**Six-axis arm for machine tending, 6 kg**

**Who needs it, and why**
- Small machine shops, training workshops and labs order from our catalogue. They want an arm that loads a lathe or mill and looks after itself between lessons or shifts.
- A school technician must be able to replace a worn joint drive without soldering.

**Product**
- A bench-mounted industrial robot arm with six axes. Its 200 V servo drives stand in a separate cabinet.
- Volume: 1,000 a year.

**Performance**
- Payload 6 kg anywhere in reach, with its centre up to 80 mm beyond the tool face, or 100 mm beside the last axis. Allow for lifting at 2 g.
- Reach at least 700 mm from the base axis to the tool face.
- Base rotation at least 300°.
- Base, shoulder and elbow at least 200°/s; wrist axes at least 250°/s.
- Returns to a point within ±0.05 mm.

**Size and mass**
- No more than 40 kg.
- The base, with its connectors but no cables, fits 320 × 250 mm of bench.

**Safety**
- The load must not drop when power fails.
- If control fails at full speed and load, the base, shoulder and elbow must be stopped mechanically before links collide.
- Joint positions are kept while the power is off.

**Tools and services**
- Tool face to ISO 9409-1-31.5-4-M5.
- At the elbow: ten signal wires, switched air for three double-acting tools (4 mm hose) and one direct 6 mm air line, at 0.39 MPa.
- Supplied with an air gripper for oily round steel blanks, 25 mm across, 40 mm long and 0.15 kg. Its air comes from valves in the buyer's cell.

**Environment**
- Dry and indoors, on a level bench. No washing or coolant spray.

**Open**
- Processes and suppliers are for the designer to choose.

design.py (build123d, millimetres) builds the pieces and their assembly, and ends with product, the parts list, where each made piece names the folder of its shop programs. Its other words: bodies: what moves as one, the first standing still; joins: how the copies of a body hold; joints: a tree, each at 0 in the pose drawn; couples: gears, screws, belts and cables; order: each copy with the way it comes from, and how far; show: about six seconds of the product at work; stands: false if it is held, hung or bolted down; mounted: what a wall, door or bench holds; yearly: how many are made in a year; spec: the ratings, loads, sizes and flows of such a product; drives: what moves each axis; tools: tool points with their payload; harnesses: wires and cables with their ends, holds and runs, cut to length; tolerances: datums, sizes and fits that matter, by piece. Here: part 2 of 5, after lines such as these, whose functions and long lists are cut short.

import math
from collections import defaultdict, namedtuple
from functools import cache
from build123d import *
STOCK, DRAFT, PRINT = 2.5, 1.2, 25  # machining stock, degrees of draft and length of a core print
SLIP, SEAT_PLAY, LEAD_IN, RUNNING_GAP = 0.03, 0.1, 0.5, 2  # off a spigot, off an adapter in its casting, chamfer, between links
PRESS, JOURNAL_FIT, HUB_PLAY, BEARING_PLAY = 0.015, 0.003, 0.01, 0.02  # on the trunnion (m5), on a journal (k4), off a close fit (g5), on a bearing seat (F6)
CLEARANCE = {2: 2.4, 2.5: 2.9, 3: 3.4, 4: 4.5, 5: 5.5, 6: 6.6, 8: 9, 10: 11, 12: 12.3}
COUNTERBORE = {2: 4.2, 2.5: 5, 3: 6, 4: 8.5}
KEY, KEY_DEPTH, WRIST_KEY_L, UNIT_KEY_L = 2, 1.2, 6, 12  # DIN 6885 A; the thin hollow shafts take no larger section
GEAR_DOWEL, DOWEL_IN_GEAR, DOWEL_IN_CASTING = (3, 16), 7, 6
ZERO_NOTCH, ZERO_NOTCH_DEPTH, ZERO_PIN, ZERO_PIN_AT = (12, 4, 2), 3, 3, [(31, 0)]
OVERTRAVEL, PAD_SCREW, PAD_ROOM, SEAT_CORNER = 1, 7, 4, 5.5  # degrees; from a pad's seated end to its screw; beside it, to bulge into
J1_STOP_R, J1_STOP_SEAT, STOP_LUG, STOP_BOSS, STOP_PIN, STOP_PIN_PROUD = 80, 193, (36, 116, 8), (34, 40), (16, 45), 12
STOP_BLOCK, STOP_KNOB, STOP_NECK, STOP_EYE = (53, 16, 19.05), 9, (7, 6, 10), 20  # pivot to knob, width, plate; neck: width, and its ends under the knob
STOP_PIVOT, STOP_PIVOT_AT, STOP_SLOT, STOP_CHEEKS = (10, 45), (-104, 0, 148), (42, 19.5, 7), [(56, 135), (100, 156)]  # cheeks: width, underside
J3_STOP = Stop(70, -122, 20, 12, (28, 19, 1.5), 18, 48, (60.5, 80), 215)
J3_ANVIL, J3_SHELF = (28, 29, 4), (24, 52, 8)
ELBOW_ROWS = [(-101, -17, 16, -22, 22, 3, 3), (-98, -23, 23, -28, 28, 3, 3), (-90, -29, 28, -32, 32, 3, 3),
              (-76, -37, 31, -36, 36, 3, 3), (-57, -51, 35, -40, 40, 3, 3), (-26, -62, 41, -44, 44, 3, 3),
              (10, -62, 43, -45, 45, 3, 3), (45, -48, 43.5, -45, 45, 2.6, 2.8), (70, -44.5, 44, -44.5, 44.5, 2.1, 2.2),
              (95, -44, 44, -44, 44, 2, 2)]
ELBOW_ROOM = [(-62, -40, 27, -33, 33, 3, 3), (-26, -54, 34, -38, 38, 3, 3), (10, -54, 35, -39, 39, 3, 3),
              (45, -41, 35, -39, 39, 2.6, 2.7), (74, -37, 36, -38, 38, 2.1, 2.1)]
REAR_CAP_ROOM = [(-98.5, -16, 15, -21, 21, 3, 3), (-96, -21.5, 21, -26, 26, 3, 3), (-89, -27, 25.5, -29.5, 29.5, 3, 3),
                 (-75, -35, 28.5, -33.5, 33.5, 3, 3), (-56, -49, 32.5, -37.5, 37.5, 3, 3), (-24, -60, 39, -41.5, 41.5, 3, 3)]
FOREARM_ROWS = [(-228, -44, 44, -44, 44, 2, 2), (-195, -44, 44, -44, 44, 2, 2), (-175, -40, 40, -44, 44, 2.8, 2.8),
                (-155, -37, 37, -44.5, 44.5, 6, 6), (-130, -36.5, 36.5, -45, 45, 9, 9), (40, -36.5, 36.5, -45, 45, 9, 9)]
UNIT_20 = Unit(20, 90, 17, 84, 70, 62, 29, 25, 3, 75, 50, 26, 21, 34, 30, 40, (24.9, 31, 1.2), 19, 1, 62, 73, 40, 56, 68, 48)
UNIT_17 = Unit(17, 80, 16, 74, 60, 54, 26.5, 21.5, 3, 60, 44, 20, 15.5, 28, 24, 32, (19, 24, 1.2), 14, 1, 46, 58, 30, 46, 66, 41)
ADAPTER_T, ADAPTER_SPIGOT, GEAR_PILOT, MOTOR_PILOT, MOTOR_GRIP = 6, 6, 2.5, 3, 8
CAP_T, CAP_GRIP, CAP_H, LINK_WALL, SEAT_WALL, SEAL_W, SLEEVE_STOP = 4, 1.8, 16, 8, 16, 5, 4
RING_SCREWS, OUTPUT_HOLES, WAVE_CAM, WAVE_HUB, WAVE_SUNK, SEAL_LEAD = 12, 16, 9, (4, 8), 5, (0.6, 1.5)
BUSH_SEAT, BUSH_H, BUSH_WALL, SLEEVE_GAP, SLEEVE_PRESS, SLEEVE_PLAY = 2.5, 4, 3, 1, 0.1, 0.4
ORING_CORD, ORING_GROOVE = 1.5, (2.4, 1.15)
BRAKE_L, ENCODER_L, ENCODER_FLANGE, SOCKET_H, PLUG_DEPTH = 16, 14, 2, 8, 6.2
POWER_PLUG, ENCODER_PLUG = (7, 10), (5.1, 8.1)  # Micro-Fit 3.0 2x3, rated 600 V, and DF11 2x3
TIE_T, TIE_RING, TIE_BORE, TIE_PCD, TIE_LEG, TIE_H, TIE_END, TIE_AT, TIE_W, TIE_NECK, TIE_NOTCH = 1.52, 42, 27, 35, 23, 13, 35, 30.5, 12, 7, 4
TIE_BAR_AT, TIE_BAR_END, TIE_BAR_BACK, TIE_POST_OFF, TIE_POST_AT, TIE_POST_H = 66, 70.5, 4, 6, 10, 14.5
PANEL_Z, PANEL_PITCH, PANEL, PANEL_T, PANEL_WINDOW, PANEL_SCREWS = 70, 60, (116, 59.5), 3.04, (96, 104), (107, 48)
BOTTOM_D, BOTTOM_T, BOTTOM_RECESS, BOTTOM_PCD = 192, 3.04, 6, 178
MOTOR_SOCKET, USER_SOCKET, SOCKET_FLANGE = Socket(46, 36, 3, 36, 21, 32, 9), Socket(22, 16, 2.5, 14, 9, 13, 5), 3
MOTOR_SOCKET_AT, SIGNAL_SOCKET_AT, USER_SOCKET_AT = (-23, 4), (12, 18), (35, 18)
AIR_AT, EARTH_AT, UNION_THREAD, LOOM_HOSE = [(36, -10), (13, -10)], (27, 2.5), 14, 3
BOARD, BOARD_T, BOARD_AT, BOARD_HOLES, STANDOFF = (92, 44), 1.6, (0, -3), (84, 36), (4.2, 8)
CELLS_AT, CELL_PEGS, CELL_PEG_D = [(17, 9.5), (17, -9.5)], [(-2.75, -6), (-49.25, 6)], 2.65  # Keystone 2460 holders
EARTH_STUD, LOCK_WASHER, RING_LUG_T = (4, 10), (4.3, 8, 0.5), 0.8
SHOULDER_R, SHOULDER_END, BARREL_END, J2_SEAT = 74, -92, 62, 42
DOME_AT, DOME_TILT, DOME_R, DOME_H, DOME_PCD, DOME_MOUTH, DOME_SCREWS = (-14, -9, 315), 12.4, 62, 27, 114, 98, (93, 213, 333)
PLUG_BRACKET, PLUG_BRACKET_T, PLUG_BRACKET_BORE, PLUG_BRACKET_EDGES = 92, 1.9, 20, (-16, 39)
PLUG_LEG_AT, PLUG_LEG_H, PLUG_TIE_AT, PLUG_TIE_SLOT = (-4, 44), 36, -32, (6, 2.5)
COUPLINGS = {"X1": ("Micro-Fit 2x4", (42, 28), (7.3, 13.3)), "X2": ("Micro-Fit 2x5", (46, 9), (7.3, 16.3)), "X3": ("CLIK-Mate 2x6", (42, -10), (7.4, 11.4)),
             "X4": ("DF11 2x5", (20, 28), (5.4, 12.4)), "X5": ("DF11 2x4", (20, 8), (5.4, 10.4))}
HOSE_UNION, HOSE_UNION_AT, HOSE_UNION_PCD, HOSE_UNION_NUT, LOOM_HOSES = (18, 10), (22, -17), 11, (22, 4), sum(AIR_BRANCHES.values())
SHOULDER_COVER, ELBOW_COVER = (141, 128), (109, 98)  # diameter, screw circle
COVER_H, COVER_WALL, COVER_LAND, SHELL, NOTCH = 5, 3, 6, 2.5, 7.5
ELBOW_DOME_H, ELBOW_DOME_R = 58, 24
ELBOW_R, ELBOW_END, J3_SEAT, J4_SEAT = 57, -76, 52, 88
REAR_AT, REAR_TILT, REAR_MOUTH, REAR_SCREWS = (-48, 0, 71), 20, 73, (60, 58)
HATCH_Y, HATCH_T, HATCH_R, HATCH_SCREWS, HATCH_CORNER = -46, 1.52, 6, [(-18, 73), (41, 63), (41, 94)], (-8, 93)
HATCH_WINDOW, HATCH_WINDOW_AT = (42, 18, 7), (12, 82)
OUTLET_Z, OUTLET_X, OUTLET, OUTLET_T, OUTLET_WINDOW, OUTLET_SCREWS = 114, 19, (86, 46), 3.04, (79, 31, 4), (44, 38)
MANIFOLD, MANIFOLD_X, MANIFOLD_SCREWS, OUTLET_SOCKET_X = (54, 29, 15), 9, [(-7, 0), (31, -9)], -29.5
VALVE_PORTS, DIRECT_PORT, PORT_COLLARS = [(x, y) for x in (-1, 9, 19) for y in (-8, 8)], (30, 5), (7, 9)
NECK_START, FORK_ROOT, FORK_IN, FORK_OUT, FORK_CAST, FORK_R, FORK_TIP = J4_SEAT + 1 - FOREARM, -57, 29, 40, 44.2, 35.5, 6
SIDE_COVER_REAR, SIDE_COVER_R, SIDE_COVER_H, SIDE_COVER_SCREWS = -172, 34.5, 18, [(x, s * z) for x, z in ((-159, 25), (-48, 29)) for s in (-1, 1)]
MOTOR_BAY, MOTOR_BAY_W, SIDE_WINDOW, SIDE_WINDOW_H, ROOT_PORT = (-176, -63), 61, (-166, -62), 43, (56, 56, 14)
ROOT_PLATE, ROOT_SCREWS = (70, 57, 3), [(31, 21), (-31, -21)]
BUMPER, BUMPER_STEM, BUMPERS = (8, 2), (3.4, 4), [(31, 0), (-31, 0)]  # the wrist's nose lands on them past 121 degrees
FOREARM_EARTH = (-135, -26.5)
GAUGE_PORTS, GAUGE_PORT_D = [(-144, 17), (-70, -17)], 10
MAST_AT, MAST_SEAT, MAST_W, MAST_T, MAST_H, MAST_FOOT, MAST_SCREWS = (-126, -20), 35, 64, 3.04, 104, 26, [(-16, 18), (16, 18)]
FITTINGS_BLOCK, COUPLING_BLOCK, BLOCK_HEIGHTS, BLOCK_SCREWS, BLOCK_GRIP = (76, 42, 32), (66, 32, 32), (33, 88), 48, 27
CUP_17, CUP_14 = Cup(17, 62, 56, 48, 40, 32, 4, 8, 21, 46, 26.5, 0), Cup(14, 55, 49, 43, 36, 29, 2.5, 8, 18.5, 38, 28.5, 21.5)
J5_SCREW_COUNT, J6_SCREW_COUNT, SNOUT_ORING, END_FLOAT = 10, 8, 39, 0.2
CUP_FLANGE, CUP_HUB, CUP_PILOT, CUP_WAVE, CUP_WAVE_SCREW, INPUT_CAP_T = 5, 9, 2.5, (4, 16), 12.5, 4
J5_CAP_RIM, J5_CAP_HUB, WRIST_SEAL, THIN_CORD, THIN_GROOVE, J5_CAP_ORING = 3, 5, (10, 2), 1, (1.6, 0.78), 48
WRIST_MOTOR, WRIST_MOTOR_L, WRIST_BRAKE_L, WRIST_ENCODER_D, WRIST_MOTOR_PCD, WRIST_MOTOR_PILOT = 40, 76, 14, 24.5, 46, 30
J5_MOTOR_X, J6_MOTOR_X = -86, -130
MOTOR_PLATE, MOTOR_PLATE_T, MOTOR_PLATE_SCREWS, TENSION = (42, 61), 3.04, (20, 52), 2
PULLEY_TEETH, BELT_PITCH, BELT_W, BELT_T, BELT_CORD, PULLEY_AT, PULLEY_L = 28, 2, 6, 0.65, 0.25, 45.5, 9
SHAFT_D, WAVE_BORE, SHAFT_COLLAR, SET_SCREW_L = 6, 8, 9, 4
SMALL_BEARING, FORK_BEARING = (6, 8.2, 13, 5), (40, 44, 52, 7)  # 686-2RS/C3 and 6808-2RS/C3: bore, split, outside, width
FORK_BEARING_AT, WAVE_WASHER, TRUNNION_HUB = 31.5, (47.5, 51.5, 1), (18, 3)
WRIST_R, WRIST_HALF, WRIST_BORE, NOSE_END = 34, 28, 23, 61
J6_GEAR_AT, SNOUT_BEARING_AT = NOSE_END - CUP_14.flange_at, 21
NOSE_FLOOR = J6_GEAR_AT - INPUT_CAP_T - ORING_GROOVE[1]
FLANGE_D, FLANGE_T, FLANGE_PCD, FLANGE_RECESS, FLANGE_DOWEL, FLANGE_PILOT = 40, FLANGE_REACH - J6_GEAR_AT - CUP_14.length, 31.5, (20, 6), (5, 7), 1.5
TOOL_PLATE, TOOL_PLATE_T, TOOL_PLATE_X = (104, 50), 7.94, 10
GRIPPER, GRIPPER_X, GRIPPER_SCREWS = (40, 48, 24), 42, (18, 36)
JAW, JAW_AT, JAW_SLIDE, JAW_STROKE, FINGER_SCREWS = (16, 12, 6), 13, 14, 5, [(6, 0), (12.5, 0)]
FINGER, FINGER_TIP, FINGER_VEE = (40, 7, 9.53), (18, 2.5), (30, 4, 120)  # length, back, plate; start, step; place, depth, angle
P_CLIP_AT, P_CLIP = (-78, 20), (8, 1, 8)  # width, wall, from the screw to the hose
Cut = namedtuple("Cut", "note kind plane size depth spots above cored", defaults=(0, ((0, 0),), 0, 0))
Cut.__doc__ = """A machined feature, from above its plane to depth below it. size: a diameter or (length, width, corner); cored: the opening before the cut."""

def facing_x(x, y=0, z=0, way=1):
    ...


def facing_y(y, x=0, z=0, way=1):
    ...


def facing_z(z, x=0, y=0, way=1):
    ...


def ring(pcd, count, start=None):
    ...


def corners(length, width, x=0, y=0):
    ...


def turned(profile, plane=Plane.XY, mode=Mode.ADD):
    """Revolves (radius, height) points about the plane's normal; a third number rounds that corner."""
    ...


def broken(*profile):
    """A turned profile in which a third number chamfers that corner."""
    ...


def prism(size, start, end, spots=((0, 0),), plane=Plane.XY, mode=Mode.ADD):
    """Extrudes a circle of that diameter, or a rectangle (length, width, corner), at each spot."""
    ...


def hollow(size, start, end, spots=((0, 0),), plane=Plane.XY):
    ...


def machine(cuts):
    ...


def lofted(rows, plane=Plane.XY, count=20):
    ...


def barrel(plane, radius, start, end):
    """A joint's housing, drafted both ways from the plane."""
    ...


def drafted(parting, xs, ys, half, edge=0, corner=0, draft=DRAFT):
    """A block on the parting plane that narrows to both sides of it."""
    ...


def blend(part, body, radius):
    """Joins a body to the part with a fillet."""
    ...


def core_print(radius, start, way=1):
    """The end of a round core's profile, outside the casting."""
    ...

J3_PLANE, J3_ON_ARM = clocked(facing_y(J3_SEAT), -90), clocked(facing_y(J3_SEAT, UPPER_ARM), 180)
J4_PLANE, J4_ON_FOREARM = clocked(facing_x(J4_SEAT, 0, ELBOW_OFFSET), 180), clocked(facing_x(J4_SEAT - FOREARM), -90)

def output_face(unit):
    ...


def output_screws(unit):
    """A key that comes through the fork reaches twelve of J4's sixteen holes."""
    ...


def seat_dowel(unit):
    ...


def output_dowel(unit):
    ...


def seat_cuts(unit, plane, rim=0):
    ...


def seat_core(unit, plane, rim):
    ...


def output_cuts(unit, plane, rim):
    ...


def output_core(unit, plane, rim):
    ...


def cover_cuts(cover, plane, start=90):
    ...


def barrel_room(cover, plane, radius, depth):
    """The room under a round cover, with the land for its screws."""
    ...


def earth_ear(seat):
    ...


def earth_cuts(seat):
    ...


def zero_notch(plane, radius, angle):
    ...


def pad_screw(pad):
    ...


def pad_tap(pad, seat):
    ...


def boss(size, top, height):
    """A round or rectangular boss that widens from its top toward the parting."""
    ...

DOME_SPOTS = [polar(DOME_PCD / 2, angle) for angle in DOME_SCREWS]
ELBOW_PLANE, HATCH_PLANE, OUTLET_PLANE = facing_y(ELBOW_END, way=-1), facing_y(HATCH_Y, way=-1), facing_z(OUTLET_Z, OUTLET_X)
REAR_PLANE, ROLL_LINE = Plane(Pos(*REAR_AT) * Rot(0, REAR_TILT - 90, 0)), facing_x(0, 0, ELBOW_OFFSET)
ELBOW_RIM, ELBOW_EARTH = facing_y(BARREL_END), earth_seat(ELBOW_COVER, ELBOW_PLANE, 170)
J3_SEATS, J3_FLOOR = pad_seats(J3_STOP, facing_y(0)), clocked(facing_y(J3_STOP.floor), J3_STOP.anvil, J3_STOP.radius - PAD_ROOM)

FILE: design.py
ELBOW_HOUSING_CUTS = [
    Cut("end of the elbow", "pocket", ELBOW_RIM, 2 * J3_STOP.dog[0], above=3 * STOCK, cored=UNIT_20.ring_d - 6),
    Cut("top of the anvil", "face", J3_FLOOR.offset(J3_STOP.height), (50, 50), above=STOCK + 1),
    *[cut for seat in J3_SEATS for cut in (
        Cut("seat of a stop pad", "pocket", seat, (J3_STOP.pad[0], J3_STOP.pad[1] + 2 * PAD_ROOM, SEAT_CORNER), above=J3_STOP.height), pad_tap(J3_STOP.pad, seat))],
    zero_notch(ELBOW_RIM, ELBOW_R - 1, -J3_STOP.notch),
    *seat_cuts(UNIT_20, J3_PLANE, BARREL_END - J3_SEAT),
    *seat_cuts(UNIT_17, J4_PLANE),
    zero_notch(J4_PLANE, ELBOW_ROWS[-1][2], 90),
    *cover_cuts(ELBOW_COVER, ELBOW_PLANE),
    *earth_cuts(ELBOW_EARTH),
    Cut("hatch window", "pocket", HATCH_PLANE, HATCH_WINDOW, 13, [HATCH_WINDOW_AT], 1),
    Cut("hatch screws", "tap", HATCH_PLANE, 3, 6, HATCH_SCREWS),
    Cut("seat of the outlet plate", "pocket", OUTLET_PLANE, (OUTLET[0] + 22, OUTLET[1] + 26, 10), spots=[(-10, 0)], above=5.5),
    Cut("window for the valves", "pocket", OUTLET_PLANE, OUTLET_WINDOW, 9, [(-1.5, 0)]),
    Cut("outlet plate screws", "tap", OUTLET_PLANE, 3, 8, corners(*OUTLET_SCREWS)),
    Cut("seat of the rear cap", "face", REAR_PLANE, (104, 136), above=STOCK + 2),
    Cut("rear cap screws", "tap", REAR_PLANE, 3, 9, corners(*REAR_SCREWS))]


def hatch_outline(margin=0, plane=Plane.XY):
    """The hatch, rounded about its screws."""
    with BuildSketch(plane) as outline:
        Polygon(*HATCH_SCREWS, HATCH_CORNER, align=None)
        offset(amount=HATCH_R + margin)
    return outline.sketch


@cache
def elbow_body():
    return lofted(ELBOW_ROWS, ROLL_LINE, 30)


@cache
def elbow_housing_skin():
    across_rear = Plane(REAR_PLANE.origin, -REAR_PLANE.z_dir, (0, -1, 0))
    with BuildPart() as skin:
        barrel(Plane((0, 0, 0), (0, 0, -1), (0, 1, 0)), ELBOW_R, ELBOW_END - STOCK, BARREL_END + STOCK)
        blend(skin, elbow_body(), 7)
        for size, height in ((J3_SHELF, STOCK), (J3_ANVIL, J3_STOP.height + STOCK)):
            boss(size, J3_FLOOR.offset(height), height + SEAT_WALL)
        loft([hatch_outline(1, HATCH_PLANE), hatch_outline(4, HATCH_PLANE.offset(-18))])
        add(drafted(Plane.XZ, (-200, J4_SEAT + STOCK + 1), (-100, 200), 100), mode=Mode.INTERSECT)
        add(drafted(across_rear, (-STOCK - 1, 300), (-200, 200), 100), mode=Mode.INTERSECT)
    return skin.part


@cache
def elbow_housing_core():
    roll_bore = UNIT_17.seat_d / 2 - STOCK
    with BuildPart() as core:
        add(lofted(ELBOW_ROOM, ROLL_LINE, 12))
        split(bisect_by=REAR_PLANE.offset(-7), keep=Keep.BOTTOM)
        turned([(0, -12), (REAR_MOUTH / 2, -12), *core_print(REAR_MOUTH / 2, STOCK + 2)], REAR_PLANE)
        turned([(0, -20), (roll_bore, -20), *core_print(roll_bore, STOCK + 2)], J4_PLANE)
        hollow(2 * ELBOW_R - 4, -SEAT_WALL + 2, 0, plane=J3_PLANE)
        barrel_room(ELBOW_COVER, ELBOW_PLANE, ELBOW_R - 7, J3_SEAT - SEAT_WALL - ELBOW_END)
        earth_ear(ELBOW_EARTH)
        seat_core(UNIT_20, J3_PLANE, BARREL_END - J3_SEAT)
    return core.part


def make_elbow_housing():
    with BuildPart() as housing:
        add(elbow_housing_skin())
        add(elbow_housing_core(), mode=Mode.SUBTRACT)
        machine(ELBOW_HOUSING_CUTS)
    return housing.part


# ================================================================ forearm
J5_SIDE, J6_SIDE = facing_y(FORK_OUT), facing_y(-FORK_OUT, way=-1)
MAST_PLANE, P_CLIP_PLANE, GAUGE_PLANE = facing_z(MAST_SEAT, *MAST_AT), facing_z(MAST_SEAT, *P_CLIP_AT), facing_z(-MAST_SEAT, way=-1)
J5_SCREWS, J6_SCREWS = ring(CUP_17.pcd, J5_SCREW_COUNT, 0), ring(CUP_14.pcd, J6_SCREW_COUNT)  # the J5 belt runs between the heads, and above them
ROOT_PLANE, GAUGE_SPOTS = facing_x(FORK_ROOT), [(x, -y) for x, y in GAUGE_PORTS]
FOREARM_CUTS = [
    Cut("rim of the neck", "face", facing_x(NECK_START, way=-1), 94, above=STOCK + 2, cored=UNIT_17.ring_d - 4),
    *output_cuts(UNIT_17, J4_ON_FOREARM, 1),
    zero_notch(facing_x(NECK_START, way=-1), FOREARM_ROWS[0][2] - 1, 90),
    *[cut for side, motor in ((J5_SIDE, J5_MOTOR_X), (J6_SIDE, J6_MOTOR_X)) for cut in (
        Cut("seat of the side cover", "pocket", side, (224, 96, 10), spots=[(SIDE_COVER_REAR + 111.5, 0)], above=5.5),
        Cut("cover and motor plate screws", "tap", side, 3, 7, SIDE_COVER_SCREWS + corners(*MOTOR_PLATE_SCREWS, motor)))],
    Cut("recess for the J5 gear", "pocket", J5_SIDE, CUP_17.flange_d + 0.5, CUP_FLANGE),
    Cut("pilot of the J5 gear", "rough bore", J5_SIDE.offset(-CUP_FLANGE), CUP_17.body_d, FORK_OUT - FORK_IN),
    Cut("seat of the fork bearing, H7", "bore", J6_SIDE, FORK_BEARING[2], FORK_OUT - FORK_BEARING_AT + WAVE_WASHER[2]),
    Cut("shoulder for its wave washer", "pocket", facing_y(WAVE_WASHER[2] - FORK_BEARING_AT, way=-1), CUP_17.body_d + 0.6, 7),
    Cut("pilot of the J5 gear, H7, through that seat", "line bore", facing_y(FORK_IN, way=-1), CUP_17.body_d, FORK_OUT - FORK_IN - CUP_FLANGE + 1, above=STOCK + 1),
    Cut("zero pin hole, H7", "ream", J6_SIDE, ZERO_PIN, FORK_OUT - FORK_IN + 1, ZERO_PIN_AT),
    Cut("earth screw", "tap", J5_SIDE, 4, 8.5, [FOREARM_EARTH]),
    Cut("inside of the fork", "slot", ROOT_PLANE, (80, 2 * FORK_IN), above=FORK_TIP + FORK_R - FORK_ROOT + 1),
    Cut("port to the J4 screws", "pocket", ROOT_PLANE, ROOT_PORT, FORK_ROOT - MOTOR_BAY[1] + 1),
    Cut("root plate screws", "tap", ROOT_PLANE, 3, 6, ROOT_SCREWS),
    Cut("stems of the J5 bumpers", "spot", ROOT_PLANE, *BUMPER_STEM, BUMPERS),
    Cut("J5 gear screws", "tap", J5_SIDE.offset(-CUP_FLANGE), 3, 7, J5_SCREWS),
    Cut("seat of the mast", "pocket", MAST_PLANE, (MAST_W + 8, MAST_FOOT + 8, 7), spots=[(0, MAST_FOOT / 2)], above=4),
    Cut("mast screws", "tap", MAST_PLANE, 4, 7, MAST_SCREWS),
    Cut("seat of the hose clip", "pocket", P_CLIP_PLANE, (22, 15, 7), spots=[(3, 0)], above=4),
    Cut("hose clip screw", "tap", P_CLIP_PLANE, 4, 7),
    Cut("seats of the plugs", "spot", GAUGE_PLANE, GAUGE_PORT_D + 5, spots=GAUGE_SPOTS, above=3),
    Cut("ports for the belt tensioning lever", "drill", GAUGE_PLANE, GAUGE_PORT_D, 7, GAUGE_SPOTS)]


@cache
def forearm_skin():
    with BuildPart() as skin:
        add(lofted(FOREARM_ROWS, facing_x(0), 24))
        with BuildSketch(Plane.XZ):
            with BuildLine():
                end = CenterArc((FORK_TIP, 0), FORK_R, -83, 166)
                Polyline(end @ 1, end @ 1 + (end % 1) * 300, end @ 0 - (end % 0) * 300, end @ 0)
            make_face()
        extrude(amount=60, both=True, mode=Mode.INTERSECT)
        add(drafted(Plane.XY, (NECK_START - STOCK - 1, 100), (-FORK_CAST, FORK_CAST), 60), mode=Mode.INTERSECT)
        with BuildSketch():
            with Locations((FORK_ROOT + STOCK + 60, 0)):
                RectangleRounded(120, 2 * (FORK_IN - STOCK), 3)
        extrude(amount=40, both=True, taper=-DRAFT, mode=Mode.SUBTRACT)
    return skin.part


@cache
def forearm_core():
    reach = FORK_OUT + PRINT
    with BuildPart() as core:
        prism((MOTOR_BAY_W, MOTOR_BAY_W + 2, 16), *MOTOR_BAY, plane=facing_x(0))
        fillet(core.faces().filter_by(Axis.X).edges(), 2)
        add(drafted(Plane.XY, SIDE_WINDOW, (-reach, reach), SIDE_WINDOW_H / 2, edge=3))
        turned([(0, -8), (20, -8), *core_print(20, 2 * STOCK)], ROOT_PLANE)
        output_core(UNIT_17, J4_ON_FOREARM, 0)
    return core.part


def make_forearm():
    with BuildPart() as forearm:
        add(forearm_skin())
        add(forearm_core(), mode=Mode.SUBTRACT)
        machine(FOREARM_CUTS)
    return forearm.part


# ================================================================ wrist case
TIE_BOLTS = ring(CUP_17.out_pcd, CUP_17.out_count)[1:-1]
J5_OUTPUT_AT, TRUNNION_GROOVE = FORK_OUT - CUP_17.length, (WRIST_BORE + 2 * THIN_GROOVE[1], 1.8)


def cup_dowel(gear):
    return [(-gear.out_pcd / 2, 0)]


WRIST_CASE_CUTS = [
    *[Cut("side", "face", facing_y(way * WRIST_HALF, 6, way=way), (86, 2 * WRIST_R + 4), above=STOCK + 1) for way in (1, -1)],
    Cut("recess over the J5 gear", "pocket", facing_y(WRIST_HALF), CUP_17.body_d + 2, WRIST_HALF - J5_OUTPUT_AT - 1.5),
    Cut("pilot of the J5 output, H7", "bore", facing_y(J5_OUTPUT_AT + 1.5), CUP_17.out_d, 1.5),
    Cut("bore for the trunnion, H7", "bore", facing_y(J5_OUTPUT_AT), WRIST_BORE, J5_OUTPUT_AT + WRIST_HALF + 1),
    Cut("seat of the trunnion's O-ring", "bore", facing_y(-WRIST_HALF, way=-1), *TRUNNION_GROOVE),
    Cut("dowel of the J5 output, H7", "ream", facing_y(J5_OUTPUT_AT), GEAR_DOWEL[0], GEAR_DOWEL[1] - DOWEL_IN_GEAR + 1, cup_dowel(CUP_17)),
    Cut("zero pin hole, H7", "ream", facing_y(-WRIST_HALF, way=-1), ZERO_PIN, 6, ZERO_PIN_AT),
    Cut("tie bolts", "drill", facing_y(J5_OUTPUT_AT), CLEARANCE[4], 24, TIE_BOLTS),
    Cut("tie bolts", "drill", facing_y(-WRIST_HALF, way=-1), CLEARANCE[4], 24, TIE_BOLTS),
    Cut("nose", "face", facing_x(NOSE_END), (60, 60), above=STOCK + 1),
    Cut("bore for the J6 gear, H7", "bore", facing_x(NOSE_END), CUP_14.body_d, NOSE_END - NOSE_FLOOR),
    Cut("bore for the bearing snout", "bore", facing_x(NOSE_FLOOR), WRIST_BORE - 0.5, NOSE_FLOOR - 3),
    Cut("J6 gear screws", "tap", facing_x(NOSE_END), 3, 8, J6_SCREWS)]


@cache
def wrist_case_skin():
    with BuildPart() as skin:
        barrel(Plane((0, 0, 0), (-1, 0, 0), (0, 1, 0)), WRIST_R, -WRIST_HALF - STOCK, WRIST_HALF + STOCK)
        prism(CUP_14.flange_d, 0, NOSE_END + 6, plane=facing_x(0))
        add(drafted(Plane.XZ, (-50, NOSE_END + STOCK), (-50, 50), 40), mode=Mode.INTERSECT)
        for r, floor, way in ((CUP_17.body_d / 2 - STOCK, J5_OUTPUT_AT + 4, 1), (WRIST_BORE / 2 - STOCK, 1, -1)):
            turned([(0, floor), (r - 2, floor, 3), (r, WRIST_HALF + 2 * STOCK), (0, WRIST_HALF + 2 * STOCK)], facing_y(0, way=way), Mode.SUBTRACT)
    return skin.part


@cache
def wrist_case_core():
    r = CUP_14.body_d / 2 - STOCK
    with BuildPart() as core:
        turned([(0, NOSE_FLOOR + STOCK), (r, NOSE_FLOOR + STOCK, 3), *core_print(r, NOSE_END + STOCK + 2)], facing_x(0))
    return core.part


def make_wrist_case():
    with BuildPart() as case:
        add(wrist_case_skin())
        add(wrist_case_core(), mode=Mode.SUBTRACT)
        machine(WRIST_CASE_CUTS)
    return case.part


# ================================================================ moulded covers; each stands on its rim
def screw_notches(spots, headings, margin, floor, height):
    """Notches that open to the side, with a screw at the inner end of each."""
    for spot, heading in zip(spots, headings):
        with BuildSketch(Plane(Pos(*spot, floor) * Rot(0, 0, heading) * Pos(15, 0))) as notch:
            SlotCenterToCenter(30, NOTCH + 2 * margin)
        extrude(notch.sketch, height, taper=-1.5, mode=Mode.SUBTRACT)


def moulded_shell(outside, inside, spots, headings, height):
    with BuildPart() as room:
        add(inside)
        screw_notches(spots, headings, SHELL - 0.5, -2, height)
    with BuildPart() as shell:
        add(outside)
        screw_notches(spots, headings, 0, SHELL, height)
        add(room.part, mode=Mode.SUBTRACT)
        hollow(CLEARANCE[3], 0, SHELL, spots)
    return shell.part


def round_cover(d, pcd):
    r, spots = d / 2, ring(pcd, 3, 90)
    with BuildPart() as cover:
        turned([(0, COVER_H), (r - 0.3, COVER_H, 2), (r, 0), (r - SHELL, 0), (r - SHELL - 0.2, COVER_H - COVER_WALL, 0.8), (0, COVER_H - COVER_WALL)])
        with BuildSketch(Plane.XY.offset(COVER_H - COVER_WALL)):
            with Locations(*spots):
                Circle(4.8)
        extrude(amount=COVER_WALL - COVER_H, taper=2)
        with BuildSketch(Plane.XY.offset(COVER_H)):
            with Locations(*spots):
                Circle(3.2)
        extrude(amount=SHELL - COVER_H, taper=2, mode=Mode.SUBTRACT)
        hollow(CLEARANCE[3], 0, SHELL, spots)
    return cover.part


def make_shoulder_cover():
    return round_cover(*SHOULDER_COVER)


def make_elbow_cover():
    return round_cover(*ELBOW_COVER)


def dome(radius, height):
    with BuildPart() as body:
        with BuildSketch(Plane.XZ):
            with BuildLine():
                Bezier((radius, 0), (radius - 4, height * 0.8), (radius * 0.55, height), (6, height))
                Polyline((6, height), (0, height), (0, 0), (radius, 0))
            make_face()
        revolve()
    return body.part


def make_turret_dome():
    return moulded_shell(dome(DOME_R, DOME_H), dome(DOME_R - SHELL, DOME_H - SHELL), DOME_SPOTS, DOME_SCREWS, DOME_H)


def elbow_dome_body(wall):
    r, height = ELBOW_COVER[0] / 2 - wall, ELBOW_DOME_H - wall
    return turned_piece([(0, 0), (r, 0), (r - 3, height, ELBOW_DOME_R - wall), (0, height)])


def make_elbow_dome():
    """It houses the end of the stretch of the harness that J3 twists."""
    return moulded_shell(elbow_dome_body(0), elbow_dome_body(SHELL), ring(ELBOW_COVER[1], 3, 90), (90, 210, 330), ELBOW_DOME_H + 4)


def behind_seam(body):
    with BuildPart() as rear:
        add(REAR_PLANE.to_local_coords(body))
        split(bisect_by=Plane.XY)
    return rear.part


def make_rear_cap():
    return moulded_shell(behind_seam(elbow_body()), behind_seam(lofted(REAR_CAP_ROOM, ROLL_LINE, 14)), corners(*REAR_SCREWS), (45, 135, 225, 315), 70)


def side_cover_body(wall):
    r, rear = SIDE_COVER_R - wall, SIDE_COVER_REAR + wall
    with BuildPart() as body:
        with BuildSketch() as outline:
            with BuildLine():
                end = CenterArc((FORK_TIP, 0), r, -90, 180)
                Polyline(end @ 1, (rear, r), (rear, -r), end @ 0)
            make_face()
            fillet(outline.vertices().group_by(Axis.X)[0], 22 - wall)
        extrude(amount=SIDE_COVER_H - wall, taper=4)
        fillet(body.faces().sort_by(Axis.Z)[-1].edges(), 13 - wall)
    return body.part


def make_side_cover():
    headings = [math.copysign(90 if x > J5_MOTOR_X else 120, z) for x, z in SIDE_COVER_SCREWS]
    return moulded_shell(side_cover_body(0), side_cover_body(SHELL), SIDE_COVER_SCREWS, headings, SIDE_COVER_H + 4)


# ================================================================ sheet metal
def socket_screws(socket, at):
    return corners(socket.screws, socket.screws, *at)


def socket_holes(socket, at, thickness):
    return Cut("socket screws", "drill", facing_z(thickness), CLEARANCE[socket.screw], thickness, socket_screws(socket, at))


PANEL_HOLES = [socket_holes(MOTOR_SOCKET, MOTOR_SOCKET_AT, PANEL_T), *[socket_holes(USER_SOCKET, at, PANEL_T) for at in (SIGNAL_SOCKET_AT, USER_SOCKET_AT)]]
OUTLET_HOLES = [socket_holes(USER_SOCKET, (OUTLET_SOCKET_X, 0), OUTLET_T)]
BLOCK_SPOTS = [[(way * BLOCK_SCREWS / 2, height) for way in (1, -1)] for height in BLOCK_HEIGHTS]
MAST_FACE = facing_y(-MAST_T, way=-1)
MAST_TAPS = [Cut("blocks", "tap", MAST_FACE, 3, MAST_T, BLOCK_SPOTS[0] + BLOCK_SPOTS[1])]

TOOL_PLATE_CUTS = [Cut("flange screws", "drill", facing_z(TOOL_PLATE_T), CLEARANCE[5], TOOL_PLATE_T, ring(FLANGE_PCD, 4)),
                   Cut("centring bore, H7", "ream", facing_z(TOOL_PLATE_T), FLANGE_RECESS[0], TOOL_PLATE_T),
                   Cut("slip fit for the dowel", "ream", facing_z(TOOL_PLATE_T), FLANGE_DOWEL[0] + SLIP, TOOL_PLATE_T, [(FLANGE_PCD / 2, 0)]),
                   Cut("gripper screws", "tap", facing_z(TOOL_PLATE_T), 3, TOOL_PLATE_T, corners(*GRIPPER_SCREWS, GRIPPER_X))]


def make_bottom_plate():
    with BuildPart() as plate:
        prism(BOTTOM_D, 0, BOTTOM_T)
        hollow(CLEARANCE[4], 0, BOTTOM_T, ring(BOTTOM_PCD, 4))
    return plate.part


def make_connector_plate():
    with BuildPart() as plate:
        prism((*PANEL, 5), 0, PANEL_T)
        hollow(CLEARANCE[4], 0, PANEL_T, corners(*PANEL_SCREWS))
        hollow(MOTOR_SOCKET.shell_d + 0.5, 0, PANEL_T, [MOTOR_SOCKET_AT])
        hollow(USER_SOCKET.shell_d + 0.5, 0, PANEL_T, [SIGNAL_SOCKET_AT, USER_SOCKET_AT])
        hollow(CLEARANCE[12], 0, PANEL_T, AIR_AT)
        hollow(EARTH_STUD[0], 0, PANEL_T, [EARTH_AT])
        machine(PANEL_HOLES)
    return plate.part


def make_battery_cover():
    with BuildPart() as cover:
        prism((*PANEL, 5), 0, PANEL_T)
        hollow(CLEARANCE[4], 0, PANEL_T, corners(*PANEL_SCREWS))
        hollow(STANDOFF[0], 0, PANEL_T, corners(*BOARD_HOLES, *BOARD_AT))
    return cover.part


def make_outlet_plate():
    with BuildPart() as plate:
        prism((*OUTLET, 8), 0, OUTLET_T)
        hollow(CLEARANCE[3], 0, OUTLET_T, corners(*OUTLET_SCREWS) + MANIFOLD_SCREWS)
        hollow(USER_SOCKET.shell_d + 0.5, 0, OUTLET_T, [(OUTLET_SOCKET_X, 0)])
        hollow(PORT_COLLARS[0] + 0.5, 0, OUTLET_T, VALVE_PORTS)
        hollow(PORT_COLLARS[1] + 0.5, 0, OUTLET_T, [DIRECT_PORT])
        machine(OUTLET_HOLES)
    return plate.part


def make_hatch():
    with BuildPart() as hatch:
        extrude(hatch_outline(), HATCH_T)
        hollow(CLEARANCE[3], 0, HATCH_T, HATCH_SCREWS)
    return hatch.part


def make_root_plate():
    with BuildPart() as plate:
        prism(ROOT_PLATE, 0, HATCH_T)
        hollow(CLEARANCE[3], 0, HATCH_T, ROOT_SCREWS)
        hollow(BUMPER_STEM[0], 0, HATCH_T, BUMPERS)
    return plate.part


def bent_strip(corners_of_section, thickness, width, bends, plane):
    """Extrudes a sheet's section; bends are its (inner, outer) corners, rounded to one and two thicknesses."""
    with BuildSketch(plane) as section:
        Polygon(*corners_of_section, align=None)
        for pair in bends:
            for corner, radius in zip(pair, (thickness, 2 * thickness)):
                fillet(section.vertices().sort_by_distance((*corners_of_section[corner], 0))[0], radius)
    extrude(section.sketch, width / 2, both=True)


def make_tie_bracket():
    leg, under = TIE_LEG + TIE_T, TIE_H - TIE_T
    with BuildPart() as bracket:
        bent_strip([(0, 0), (leg, 0), (leg, under), (TIE_END, under), (TIE_END, TIE_H), (TIE_LEG, TIE_H), (TIE_LEG, TIE_T), (0, TIE_T)],
                   TIE_T, TIE_W, [(6, 1), (2, 5)], Plane.XZ)
        prism(TIE_RING, 0, TIE_T)
        hollow(TIE_BORE, 0, TIE_T)
        hollow(CLEARANCE[3], 0, TIE_T, ring(TIE_PCD, 2))
        hollow((TIE_NOTCH, TIE_W - TIE_NECK), under, TIE_H, [(TIE_AT, TIE_W / 2), (TIE_AT, -TIE_W / 2)])
    return bracket.part


def make_tie_bar():
    """Holds the harness where it has turned away from a joint's axis."""
    with BuildPart() as bar:
        prism(TIE_RING, 0, TIE_T)
        hollow((TIE_RING, TIE_RING), 0, TIE_T, [(-TIE_BAR_BACK - TIE_RING / 2, 0)])
        prism((TIE_BAR_END, TIE_W, 1), 0, TIE_T, [(TIE_BAR_END / 2, 0)])
        hollow(TIE_BORE, 0, TIE_T)
        hollow(CLEARANCE[3], 0, TIE_T, ring(TIE_PCD, 2))
        hollow((TIE_NOTCH, TIE_W - TIE_NECK), 0, TIE_T, [(TIE_BAR_AT, TIE_W / 2), (TIE_BAR_AT, -TIE_W / 2)])
    return bar.part


def tie_post_foot():
    """An open ring, into which the harness is laid from the side."""
    with BuildSketch() as foot:
        Circle(TIE_RING / 2)
        Circle(TIE_BORE / 2, mode=Mode.SUBTRACT)
        with Locations((TIE_BAR_BACK + TIE_RING / 2, 0)):
            Rectangle(TIE_RING, TIE_RING, mode=Mode.SUBTRACT)
        with Locations(*ring(TIE_PCD, 2)):
            Circle(CLEARANCE[3] / 2, mode=Mode.SUBTRACT)
    return foot.sketch


def make_tie_post():
    """Its tongue holds the harness on the joint's axis."""
    face, back, root = -TIE_POST_OFF, -TIE_POST_OFF - TIE_T, -TIE_PCD / 2
    with BuildPart() as post:
        extrude(tie_post_foot(), TIE_T)
        bent_strip([(root, 0), (face, 0), (face, TIE_POST_H), (back, TIE_POST_H), (back, TIE_T), (root, TIE_T)], TIE_T, TIE_W, [(4, 1)], Plane.XZ)
        hollow((TIE_NOTCH, TIE_W - TIE_NECK), back, face, [(TIE_POST_AT, TIE_W / 2), (TIE_POST_AT, -TIE_W / 2)], facing_x(0))
    return post.part


def plug_shelf():
    (x, y), (back, side) = (-DOME_AT[0], -DOME_AT[1]), PLUG_BRACKET_EDGES
    with BuildSketch() as shelf:
        with Locations((x, y)):
            Circle(PLUG_BRACKET / 2)
        with Locations((back, side)):
            Rectangle(PLUG_BRACKET, PLUG_BRACKET, align=(Align.MIN, Align.MAX), mode=Mode.INTERSECT)
        fillet(shelf.vertices().filter_by(lambda corner: corner.X < x or corner.Y > y + 1), 4)
        for d, spots in ((PLUG_BRACKET_BORE, [(0, 0)]), (CLEARANCE[3], ring(TIE_PCD, 2)), (HOSE_UNION[0] + 0.3, [HOSE_UNION_AT])):
            with Locations(*spots):
                Circle(d / 2, mode=Mode.SUBTRACT)
        for _, at, cut_out in COUPLINGS.values():
            with Locations(at):
                Rectangle(*cut_out, mode=Mode.SUBTRACT)
    return shelf.sketch


def make_plug_bracket():
    """The arm's halves of the plug pairs latch into the shelf from below; their harness is tied to the leg."""
    (x, leg), t, root = PLUG_LEG_AT, PLUG_BRACKET_T, PLUG_BRACKET_EDGES[1]
    with BuildPart() as bracket:
        extrude(plug_shelf(), t)
        bent_strip([(root, 0), (leg, 0), (leg, -PLUG_LEG_H), (leg + t, -PLUG_LEG_H), (leg + t, t), (root, t)], t, TIE_W, [(1, 4)], Plane.YZ.offset(x))
        hollow(PLUG_TIE_SLOT, 0, t, plane=facing_y(leg, x, PLUG_TIE_AT + TIE_NECK))
    return bracket.part


def make_motor_plate():
    with BuildPart() as plate:
        with BuildSketch():
            RectangleRounded(*MOTOR_PLATE, 4)
            Circle(WRIST_MOTOR_PILOT / 2 + 0.15, mode=Mode.SUBTRACT)
            with Locations(*ring(WRIST_MOTOR_PCD, 4)):
                Circle(CLEARANCE[3] / 2, mode=Mode.SUBTRACT)
            with Locations(*corners(*MOTOR_PLATE_SCREWS)):
                SlotCenterToCenter(2 * TENSION, CLEARANCE[3], mode=Mode.SUBTRACT)
        extrude(amount=MOTOR_PLATE_T)
    return plate.part


def make_mast():
    with BuildPart() as mast:
        bent_strip([(-MAST_T, 0), (MAST_FOOT, 0), (MAST_FOOT, MAST_T), (0, MAST_T), (0, MAST_H), (-MAST_T, MAST_H)], MAST_T, MAST_W, [(3, 0)], Plane.YZ)
        hollow(CLEARANCE[4], 0, MAST_T, MAST_SCREWS)
        machine(MAST_TAPS)
    return mast.part


def make_tool_plate():
    with BuildPart() as plate:
        prism((*TOOL_PLATE, 4), 0, TOOL_PLATE_T, [(TOOL_PLATE_X, 0)])
        machine(TOOL_PLATE_CUTS)
    return plate.part


FINGER_HOLES = [Cut("jaw screws", "drill", facing_y(FINGER[1], 0, FINGER[2] / 2), CLEARANCE[3], FINGER[1], FINGER_SCREWS)]


def make_finger():
    """y = 0 lies on the jaw; the vee holds a round blank by its form."""
    (length, back, thickness), (tip, step), (vee, depth, angle) = FINGER, FINGER_TIP, FINGER_VEE
    half = depth * math.tan(math.radians(angle / 2))
    with BuildPart() as finger:
        with BuildSketch() as outline:
            Polygon((1, 0), (tip, 0), (tip, -step), (vee - half, -step), (vee, depth - step), (vee + half, -step), (length, -step), (length, back), (1, back), align=None)
            fillet(outline.vertices().group_by(Axis.Y)[-1], 2)
        extrude(amount=thickness)
        machine(FINGER_HOLES)
    return finger.part


def make_battery_board():
    with BuildPart() as board:
        prism(BOARD, 0, BOARD_T)
        hollow(3.2, 0, BOARD_T, corners(*BOARD_HOLES))
        hollow(CELL_PEG_D, 0, BOARD_T, [(x + u, y + v) for x, y in CELLS_AT for u, v in CELL_PEGS])
    return board.part


# ================================================================ end stops
STOP_BLOCK_HOLES = [Cut("pivot", "drill", facing_z(STOP_BLOCK[2]), STOP_PIVOT[0] + 0.2, STOP_BLOCK[2])]


def make_stop_block():
    """It swings on its pivot: the turret's pin meets the knob, and drives the shank into one of the two buffers."""
    (length, width, thickness), (neck, start, end) = STOP_BLOCK, STOP_NECK
    side = [(width / 2, 0), (width / 2, length - end), (neck / 2, length - start), (neck / 2, length)]
    with BuildPart() as block:
        with BuildSketch() as outline:
            Polygon(*side, *[(-x, y) for x, y in side[::-1]], align=None)
            Circle(STOP_EYE / 2)
            with Locations((0, length)):
                Circle(STOP_KNOB / 2)
            fillet(outline.vertices().filter_by_position(Axis.Y, 1, length - 1), 1.5)
        extrude(amount=thickness)
        machine(STOP_BLOCK_HOLES)
    return block.part


def pad_holes(pad, height):
    return [Cut("screw", "drill", facing_z(height), 3.2, height, pad_screw(pad))]


def make_stop_pad(pad, height):
    with BuildPart() as block:
        prism(pad, 0, height)
        machine(pad_holes(pad, height))
    return block.part


def make_stop_pin():
    """Ground to h6 with leads of 15 degrees, and bonded into its hole."""
    r, length, lead = (STOP_PIN[0] - BEARING_PLAY) / 2, STOP_PIN[1], 3
    tip = r - lead * math.tan(math.radians(15))
    return turned_piece([(0, 0), (tip, 0), (r, lead), (r, length - lead), (tip, length), (0, length)])


def make_bumper():
    (d, height), (hole, length) = BUMPER, BUMPER_STEM
    return turned_piece([(0, -length), (hole / 2 - 0.4, -length), (hole / 2 + 0.1, 1 - length), (hole / 2 + 0.1, 0), (d / 2, 0), (d / 2, height, 0.5), (0, height)])


# ================================================================ joint units; z = 0 is the seat in the housing
def adapter_profile(unit):
    top, r, spigot, pilot = ADAPTER_T + GEAR_PILOT, unit.ring_d / 2, (unit.seat_d - SEAT_PLAY) / 2, (unit.out_d - HUB_PLAY) / 2
    lip, recess, seal = unit.collar_d / 2 + 1, MOTOR_PILOT - ADAPTER_SPIGOT, unit.input_seal_d / 2
    return broken((unit.pilot_d / 2, -ADAPTER_SPIGOT, LEAD_IN), (spigot, -ADAPTER_SPIGOT, LEAD_IN), (spigot, 0), (r, 0, LEAD_IN),
                  (r, ADAPTER_T, LEAD_IN), (pilot, ADAPTER_T), (pilot, top, 0.3), (seal, top, LEAD_IN),
                  (seal, top - SEAL_W), (lip, top - SEAL_W), (lip, recess), (unit.pilot_d / 2, recess))


def adapter_screws(unit):
    """They hold the gear on the adapter, so that the unit is tested and handled as one."""
    return ring(unit.ring_pcd, 2)


def cap_screws(unit):
    return ring(unit.out_pcd - 1, 2, 90 + 180 / OUTPUT_HOLES)


def bush_d(unit):
    return unit.sleeve_d + 2 * (BUSH_WALL - unit.sleeve_wall)


def oring_bore(unit):
    return 2 * math.ceil(unit.out_d / 2 + 2)


def cap_oring_bore(unit):
    return round(2 * unit.flex_r + 2)


def oring_groove(plane, bore, cord=ORING_CORD, groove=ORING_GROOVE):
    return Cut("O-ring groove", "track", plane, (groove[0], (bore + cord) / 2, 0, 360), groove[1])


def adapter_cuts(unit):
    top, motor = facing_z(ADAPTER_T + GEAR_PILOT), ring(unit.motor_pcd, 4)
    height = ADAPTER_T + GEAR_PILOT + ADAPTER_SPIGOT
    return [Cut("gear screws", "drill", facing_z(ADAPTER_T), CLEARANCE[unit.screw], ADAPTER_T, ring(unit.ring_pcd, RING_SCREWS)),
            Cut("motor screws", "drill", top, CLEARANCE[4], height, motor),
            Cut("heads of the motor screws", "spot", top, COUNTERBORE[4], height - MOTOR_GRIP, motor),
            Cut("dowel", "drill", facing_z(ADAPTER_T), GEAR_DOWEL[0] + 0.2, ADAPTER_T, seat_dowel(unit)),
            Cut("screws that hold the gear", "tap", facing_z(ADAPTER_T), 3, ADAPTER_T + 1, adapter_screws(unit)),
            oring_groove(facing_z(ADAPTER_T), oring_bore(unit))]


def seal_cap_profile(unit):
    spigot, r, hub, seat = unit.flex_r + 0.1 - SLIP / 2, unit.out_d / 2 - 0.25, unit.hub_d / 2, (unit.sleeve_d - SLEEVE_PRESS) / 2
    lip, bush, relief = unit.sleeve_d / 2 - unit.sleeve_wall + 0.25, bush_d(unit) / 2, unit.shaft_d / 2 + 1
    return broken((unit.seal_d / 2, -GEAR_PILOT, LEAD_IN), (spigot, -GEAR_PILOT, LEAD_IN), (spigot, 0), (r, 0, 0.3), (r, CAP_T, 0.3),
                  (hub, CAP_T), (hub, CAP_H, LEAD_IN), (bush, CAP_H, LEAD_IN), (bush, CAP_H - BUSH_SEAT), (lip, CAP_H - BUSH_SEAT),
                  (lip, CAP_H - SLEEVE_STOP), (seat, CAP_H - SLEEVE_STOP),
                  (seat, SEAL_W, LEAD_IN), (relief, SEAL_W), (relief, SEAL_W - GEAR_PILOT), (unit.seal_d / 2, SEAL_W - GEAR_PILOT))


def seal_cap_cuts(unit):
    return [Cut("output screws", "drill", facing_z(CAP_T), CLEARANCE[unit.screw], CAP_T, output_screws(unit)),
            Cut("dowel", "drill", facing_z(CAP_T), GEAR_DOWEL[0] + 0.2, CAP_T, output_dowel(unit)),
            Cut("screws that hold the cap", "drill", facing_z(CAP_T), CLEARANCE[2], CAP_T, cap_screws(unit)),
            Cut("their heads", "spot", facing_z(CAP_T), COUNTERBORE[2], CAP_T - CAP_GRIP, cap_screws(unit)),
            Cut("tie bracket", "tap", facing_z(CAP_H), 3, 8, ring(TIE_PCD, 2)), oring_groove(facing_z(0, way=-1), cap_oring_bore(unit))]


def turned_piece(profile, cuts=()):
    with BuildPart() as piece:
        turned(profile)
        machine(cuts)
    return piece.part


def make_adapter(unit):
    return turned_piece(adapter_profile(unit), adapter_cuts(unit))


def make_seal_cap(unit):
    return turned_piece(seal_cap_profile(unit), seal_cap_cuts(unit))


def sleeve_length(unit):
    return unit.motor_l - BUSH_SEAT - SLEEVE_GAP + ADAPTER_SPIGOT + output_face(unit) + CAP_H - SLEEVE_STOP


def make_ring(bore, outside, width):
    with BuildPart() as piece:
        prism(outside, 0, width)
        hollow(bore, 0, width)
    return piece.part


def make_cable_sleeve(unit):
    return make_ring(unit.sleeve_d - 2 * unit.sleeve_wall, unit.sleeve_d, sleeve_length(unit))


def make_cable_bush(unit):
    bore, r = unit.sleeve_d / 2 - unit.sleeve_wall, (bush_d(unit) - SEAT_PLAY) / 2
    return turned_piece([(bore, 0), (r, 0), (r, BUSH_H), (bore, BUSH_H, 2.5)])


def roller_track(radius, z, size=2):
    return [(radius, z - size), (radius + size, z), (radius, z + size)] if size else []


def make_flexspline(unit):
    """Hat-shaped flexspline with the outer ring of the crossed-roller bearing."""
    r, split_r, cup = unit.ring_d / 2, unit.out_d / 2 + 0.05, unit.flex_r
    hat, rim, top = GEAR_PILOT + 0.5, unit.length - WAVE_SUNK + 1, facing_z(unit.ring_h)
    profile = broken((unit.out_d / 2, 0, 0.3), (r, 0, LEAD_IN), (r, unit.ring_h), (split_r, unit.ring_h), *roller_track(split_r, unit.ring_h - 6)[::-1],
                     (split_r, hat + 1), (cup, hat + 1), (cup, rim), (cup - 1, rim), (cup - 1, hat), (unit.out_d / 2, hat))
    return turned_piece(profile, [Cut("", "drill", top, CLEARANCE[unit.screw], unit.ring_h, ring(unit.ring_pcd, RING_SCREWS)),
                                  Cut("", "drill", top, CLEARANCE[3], unit.ring_h, adapter_screws(unit)),
                                  Cut("", "drill", facing_z(0, way=-1), GEAR_DOWEL[0], DOWEL_IN_GEAR, seat_dowel(unit))])


def output_taps(unit):
    return [Cut("", "tap", facing_z(unit.length), unit.screw, 10, ring(unit.out_pcd, OUTPUT_HOLES, 0)), Cut("", "tap", facing_z(unit.length), 2, 6, cap_screws(unit))]


def make_circular_spline(unit):
    """Circular spline with the inner ring of the crossed-roller bearing."""
    r, bore = (unit.out_d - SLIP) / 2, unit.flex_r + 0.1
    start, dowel = GEAR_PILOT + 2.5, Cut("", "drill", facing_z(unit.length), GEAR_DOWEL[0], DOWEL_IN_GEAR, output_dowel(unit))
    return turned_piece(broken((bore, start), (r, start), *roller_track(r, unit.ring_h - 6), (r, unit.length, 0.3), (bore, unit.length, LEAD_IN)),
                        [*output_taps(unit), dowel])


def radial(radius, height, angle=0):
    return Plane(Rot(0, 0, angle) * facing_x(radius, 0, height).location)


def keyway(d, height, length=WRIST_KEY_L):
    width = KEY - PRESS
    return Cut("keyway, P9", "pocket", radial(d / 2 - KEY_DEPTH, height), (length, width, width / 2), above=KEY_DEPTH + 0.1)


def hub_keyway(bore):
    return Cut("", "pocket", facing_z(0, bore / 2), (2 * (KEY - KEY_DEPTH + 0.2), KEY + HUB_PLAY), above=40)


def make_key(length):
    with BuildPart() as key:
        prism((length, KEY, KEY / 2), 0, KEY)
    return key.part


def set_screw_tap(bore, outside, height):
    """The set screw bears on the key, and keeps it from rocking."""
    return Cut("", "tap", radial(outside / 2 + 0.1, height), 3, (outside - bore) / 2 + 0.1)


def wave_start(unit):
    return unit.length - WAVE_SUNK - WAVE_CAM - WAVE_HUB[1]


def wave_screw_height(unit):
    return wave_start(unit) + WAVE_HUB[1] / 2


def wave_key_height(unit):
    return wave_start(unit) + 1 + UNIT_KEY_L / 2


def wave_taps(unit):
    return [set_screw_tap(unit.shaft_d, unit.shaft_d + 2 * WAVE_HUB[0], wave_screw_height(unit))]


def make_wave_generator(unit):
    bore, r, start = unit.shaft_d / 2, unit.flex_r - 1.1, wave_start(unit)
    hub, cam = bore + WAVE_HUB[0], start + WAVE_HUB[1]
    return turned_piece(broken((bore, start, 0.3), (hub, start), (hub, cam), (r, cam), (r, cam + WAVE_CAM, LEAD_IN), (bore, cam + WAVE_CAM)),
                        [*wave_taps(unit), hub_keyway(unit.shaft_d)])


def make_circlip(unit):
    """Drawn at an even width, without its eyes"""
    groove, outside, thickness = unit.circlip
    with BuildPart() as clip:
        add(make_ring(groove, outside, thickness))
        hollow((outside / 2, 4), 0, thickness, [(-outside / 2, 0)])
    return clip.part


def motor_frame(frame, corner_d, start, end):
    prism((frame, frame), start, end)
    prism(corner_d, start, end, mode=Mode.INTERSECT)


def motor_taps(unit):
    return [Cut("", "tap", Plane.XY, 4, 10, ring(unit.motor_pcd, 4))]


def make_stator(unit, brake=True):
    """Motor case with windings and bearings; z = 0 is its flange."""
    end = ENCODER_L + BRAKE_L * brake - unit.motor_l
    with BuildPart() as stator:
        motor_frame(unit.frame, unit.corner_d, end, 0)
        prism(unit.pilot_d - HUB_PLAY, 0, MOTOR_PILOT - 0.5)
        hollow(unit.shaft_d + 0.1, end, MOTOR_PILOT)
        hollow(unit.shaft_d + 9, end + 6, -6)
        machine(motor_taps(unit))
    return stator.part


def make_rotor(unit, brake=True):
    """Hollow shaft with magnets, brake disc and code disc. Its collar runs in the input seal; the wave generator sits between collar and circlip."""
    back, gear, (drop, lead), (groove, _, clip) = ENCODER_L - unit.motor_l, ADAPTER_SPIGOT + ADAPTER_T, SEAL_LEAD, unit.circlip
    r, collar, bore = (unit.shaft_d - HUB_PLAY) / 2, unit.collar_d / 2, unit.shaft_bore / 2
    shoulder, cam_end, tip = gear + wave_start(unit), gear + unit.length - WAVE_SUNK, gear + unit.length + SEAL_W - 1
    with BuildPart() as rotor:
        turned([(bore, back - 6), (r, back - 6), (r, MOTOR_PILOT), (collar, MOTOR_PILOT), (collar, shoulder - lead), (collar - drop, shoulder), (r, shoulder),
                (r, cam_end), (groove / 2, cam_end), (groove / 2, cam_end + clip + 0.05), (r, cam_end + clip + 0.05), (r, tip - lead), (r - drop, tip), (bore, tip)])
        prism(unit.shaft_d + 8, back + BRAKE_L * brake + 7, -7)
        prism(unit.shaft_d + 8, back - 4, back - 2)
        if brake:
            prism(unit.frame - 12, back + 9, back + 12)
        hollow(unit.shaft_bore, -unit.motor_l, unit.motor_l)
        machine([keyway(unit.shaft_d, gear + wave_key_height(unit), UNIT_KEY_L)])
    return rotor.part


def make_brake(unit):
    back = ENCODER_L - unit.motor_l
    with BuildPart() as brake:
        motor_frame(unit.frame, unit.corner_d, back, back + BRAKE_L)
        hollow(unit.shaft_d + 1, back, back + BRAKE_L)
        hollow(unit.frame - 10, back + 8.8, back + 12.2)
    return brake.part


def encoder_taps(unit):
    return [Cut("", "tap", facing_z(-unit.motor_l, way=-1), 3, 6, ring(TIE_PCD, 2))]


def motor_sockets(unit):
    """The mouths of the power and the encoder socket, which face the motor's rear."""
    return [Plane(Rot(0, 0, turn) * Pos(unit.corner_d / 2 - 4.5, 0, ENCODER_L - unit.motor_l - SOCKET_H) * Rot(180, 0, 0)) for turn in (45, -45)]


def plug_sockets(mouths):
    for mouth, (across, along) in zip(mouths, (POWER_PLUG, ENCODER_PLUG)):
        prism((across + 1.4, along + 1.4), -SOCKET_H, 0, plane=mouth)
        hollow((across, along), -PLUG_DEPTH, 0, plane=mouth)


def make_encoder(unit):
    back = ENCODER_L - unit.motor_l
    with BuildPart() as encoder:
        motor_frame(unit.frame, unit.corner_d, back - ENCODER_FLANGE, back)
        prism(unit.encoder_d, -unit.motor_l, back)
        plug_sockets(motor_sockets(unit))
        hollow(unit.shaft_d + 1, back - 7, back)
        hollow(unit.shaft_d + 9, back - 5, back - 1)
        hollow(unit.sleeve_d + SLEEVE_PLAY, -unit.motor_l, back)  # steadies the free end of the sleeve
        hollow(bush_d(unit), -unit.motor_l, BUSH_SEAT - unit.motor_l)
        machine(encoder_taps(unit))
    return encoder.part


def make_lip_seal(shaft, outside):
    lip, r = shaft / 2 - 0.1, outside / 2 + 0.1
    return turned_piece([(lip + 0.8, 0), (r, 0), (r, SEAL_W), (r - 1, SEAL_W), (r - 1, 1.2), (lip + 1.8, 1.2), (lip + 1.5, 4), (lip + 0.4, 4), (lip, 3.5), (lip, 3)])


def make_wrist_seal():
    lip, r, width = SHAFT_D / 2 - 0.1, WRIST_SEAL[0] / 2 + 0.05, WRIST_SEAL[1]
    return turned_piece([(lip + 0.5, 0), (r, 0), (r, width), (lip + 0.5, width), (lip, width - 0.4), (lip, width - 0.7)])


def make_oring(bore, cord=ORING_CORD):
    with BuildPart() as oring:
        Torus((bore + cord) / 2, cord / 2)
    return oring.part


# ================================================================ wrist drive; z = 0 is a gear's input face
BEARING_R, BEARING_W, JOURNAL_D, WAVE_SEAT_D = (SMALL_BEARING[2] + BEARING_PLAY) / 2, SMALL_BEARING[3], SHAFT_D + JOURNAL_FIT, WAVE_BORE - HUB_PLAY
SNOUT_END, MITRE_TOE = SNOUT_BEARING_AT - J6_GEAR_AT, 7.5
FLANGE_SCREWS, FLANGE_SUNK = ring(CUP_14.out_pcd, CUP_14.out_count), 3


def hub_bearing_at(gear):
    """The input shaft's far bearing floats in the gear's output."""
    return gear.length - 1 - END_FLOAT - BEARING_W


def input_flange(gear, d, thickness=INPUT_CAP_T):
    r, pilot = d / 2, (gear.pilot_d - HUB_PLAY) / 2
    return [(r, -thickness, 0.2), (r, 0, 0.2), (pilot, 0), (pilot, CUP_PILOT, LEAD_IN)]


def input_shaft_profile(gear, start, shoulder):
    r, seat, collar, step, end = JOURNAL_D / 2, WAVE_SEAT_D / 2, SHAFT_COLLAR / 2, hub_bearing_at(gear), hub_bearing_at(gear) + BEARING_W
    return broken((0, start), (r, start, 0.4), (r, shoulder), (WAVE_BORE / 2, shoulder), (WAVE_BORE / 2, shoulder + 0.5), (collar, shoulder + 0.5),
                  (collar, CUP_WAVE[0]), (seat, CUP_WAVE[0]), (seat, step, 0.3), (r, step), (r, end, 0.4), (0, end))


WRIST_SEAL_R = WRIST_SEAL[0] / 2
J5_CAP_PROFILE = broken((WRIST_SEAL_R, -J5_CAP_HUB, 0.3), (TRUNNION_HUB[0] / 2, -J5_CAP_HUB, 0.3), (TRUNNION_HUB[0] / 2, -J5_CAP_RIM),
                        *input_flange(CUP_17, CUP_17.flange_d, J5_CAP_RIM), (BEARING_R, CUP_PILOT, 0.3), (BEARING_R, CUP_PILOT - BEARING_W),
                        (WRIST_SEAL_R, CUP_PILOT - BEARING_W))
J5_CAP_CUTS = [Cut("gear screws", "drill", facing_z(0), CLEARANCE[3], J5_CAP_RIM, J5_SCREWS), oring_groove(facing_z(0), J5_CAP_ORING, THIN_CORD, THIN_GROOVE)]
SNOUT_R = (WRIST_BORE - 0.5 - SEAT_PLAY) / 2
J6_SNOUT_PROFILE = broken((BEARING_R, SNOUT_END, 0.3), (SNOUT_R, SNOUT_END, LEAD_IN), (SNOUT_R, -INPUT_CAP_T), *input_flange(CUP_14, CUP_14.body_d - 0.4),
                          (5, CUP_PILOT), (5, SNOUT_END + BEARING_W), (BEARING_R, SNOUT_END + BEARING_W))
J5_SHAFT_PROFILE = input_shaft_profile(CUP_17, FORK_OUT - PULLEY_AT - PULLEY_L, CUP_PILOT)
J6_SHAFT_PROFILE = input_shaft_profile(CUP_14, MITRE_TOE - J6_GEAR_AT, SNOUT_END + BEARING_W)
CROSS_COLLAR = SNOUT_BEARING_AT + BEARING_W, FORK_OUT - BEARING_W
CROSS_SHAFT_PROFILE = broken((0, MITRE_TOE), (JOURNAL_D / 2, MITRE_TOE, 0.4), (JOURNAL_D / 2, CROSS_COLLAR[0]), (WAVE_BORE / 2, CROSS_COLLAR[0]),
                             (WAVE_BORE / 2, CROSS_COLLAR[1]), (JOURNAL_D / 2, CROSS_COLLAR[1]), (JOURNAL_D / 2, PULLEY_AT + PULLEY_L, 0.4), (0, PULLEY_AT + PULLEY_L))
PULLEY_MID, TRUNNION_R, TRUNNION_END = PULLEY_AT + PULLEY_L / 2, (FORK_BEARING[0] + PRESS) / 2, FORK_OUT + TRUNNION_HUB[1]
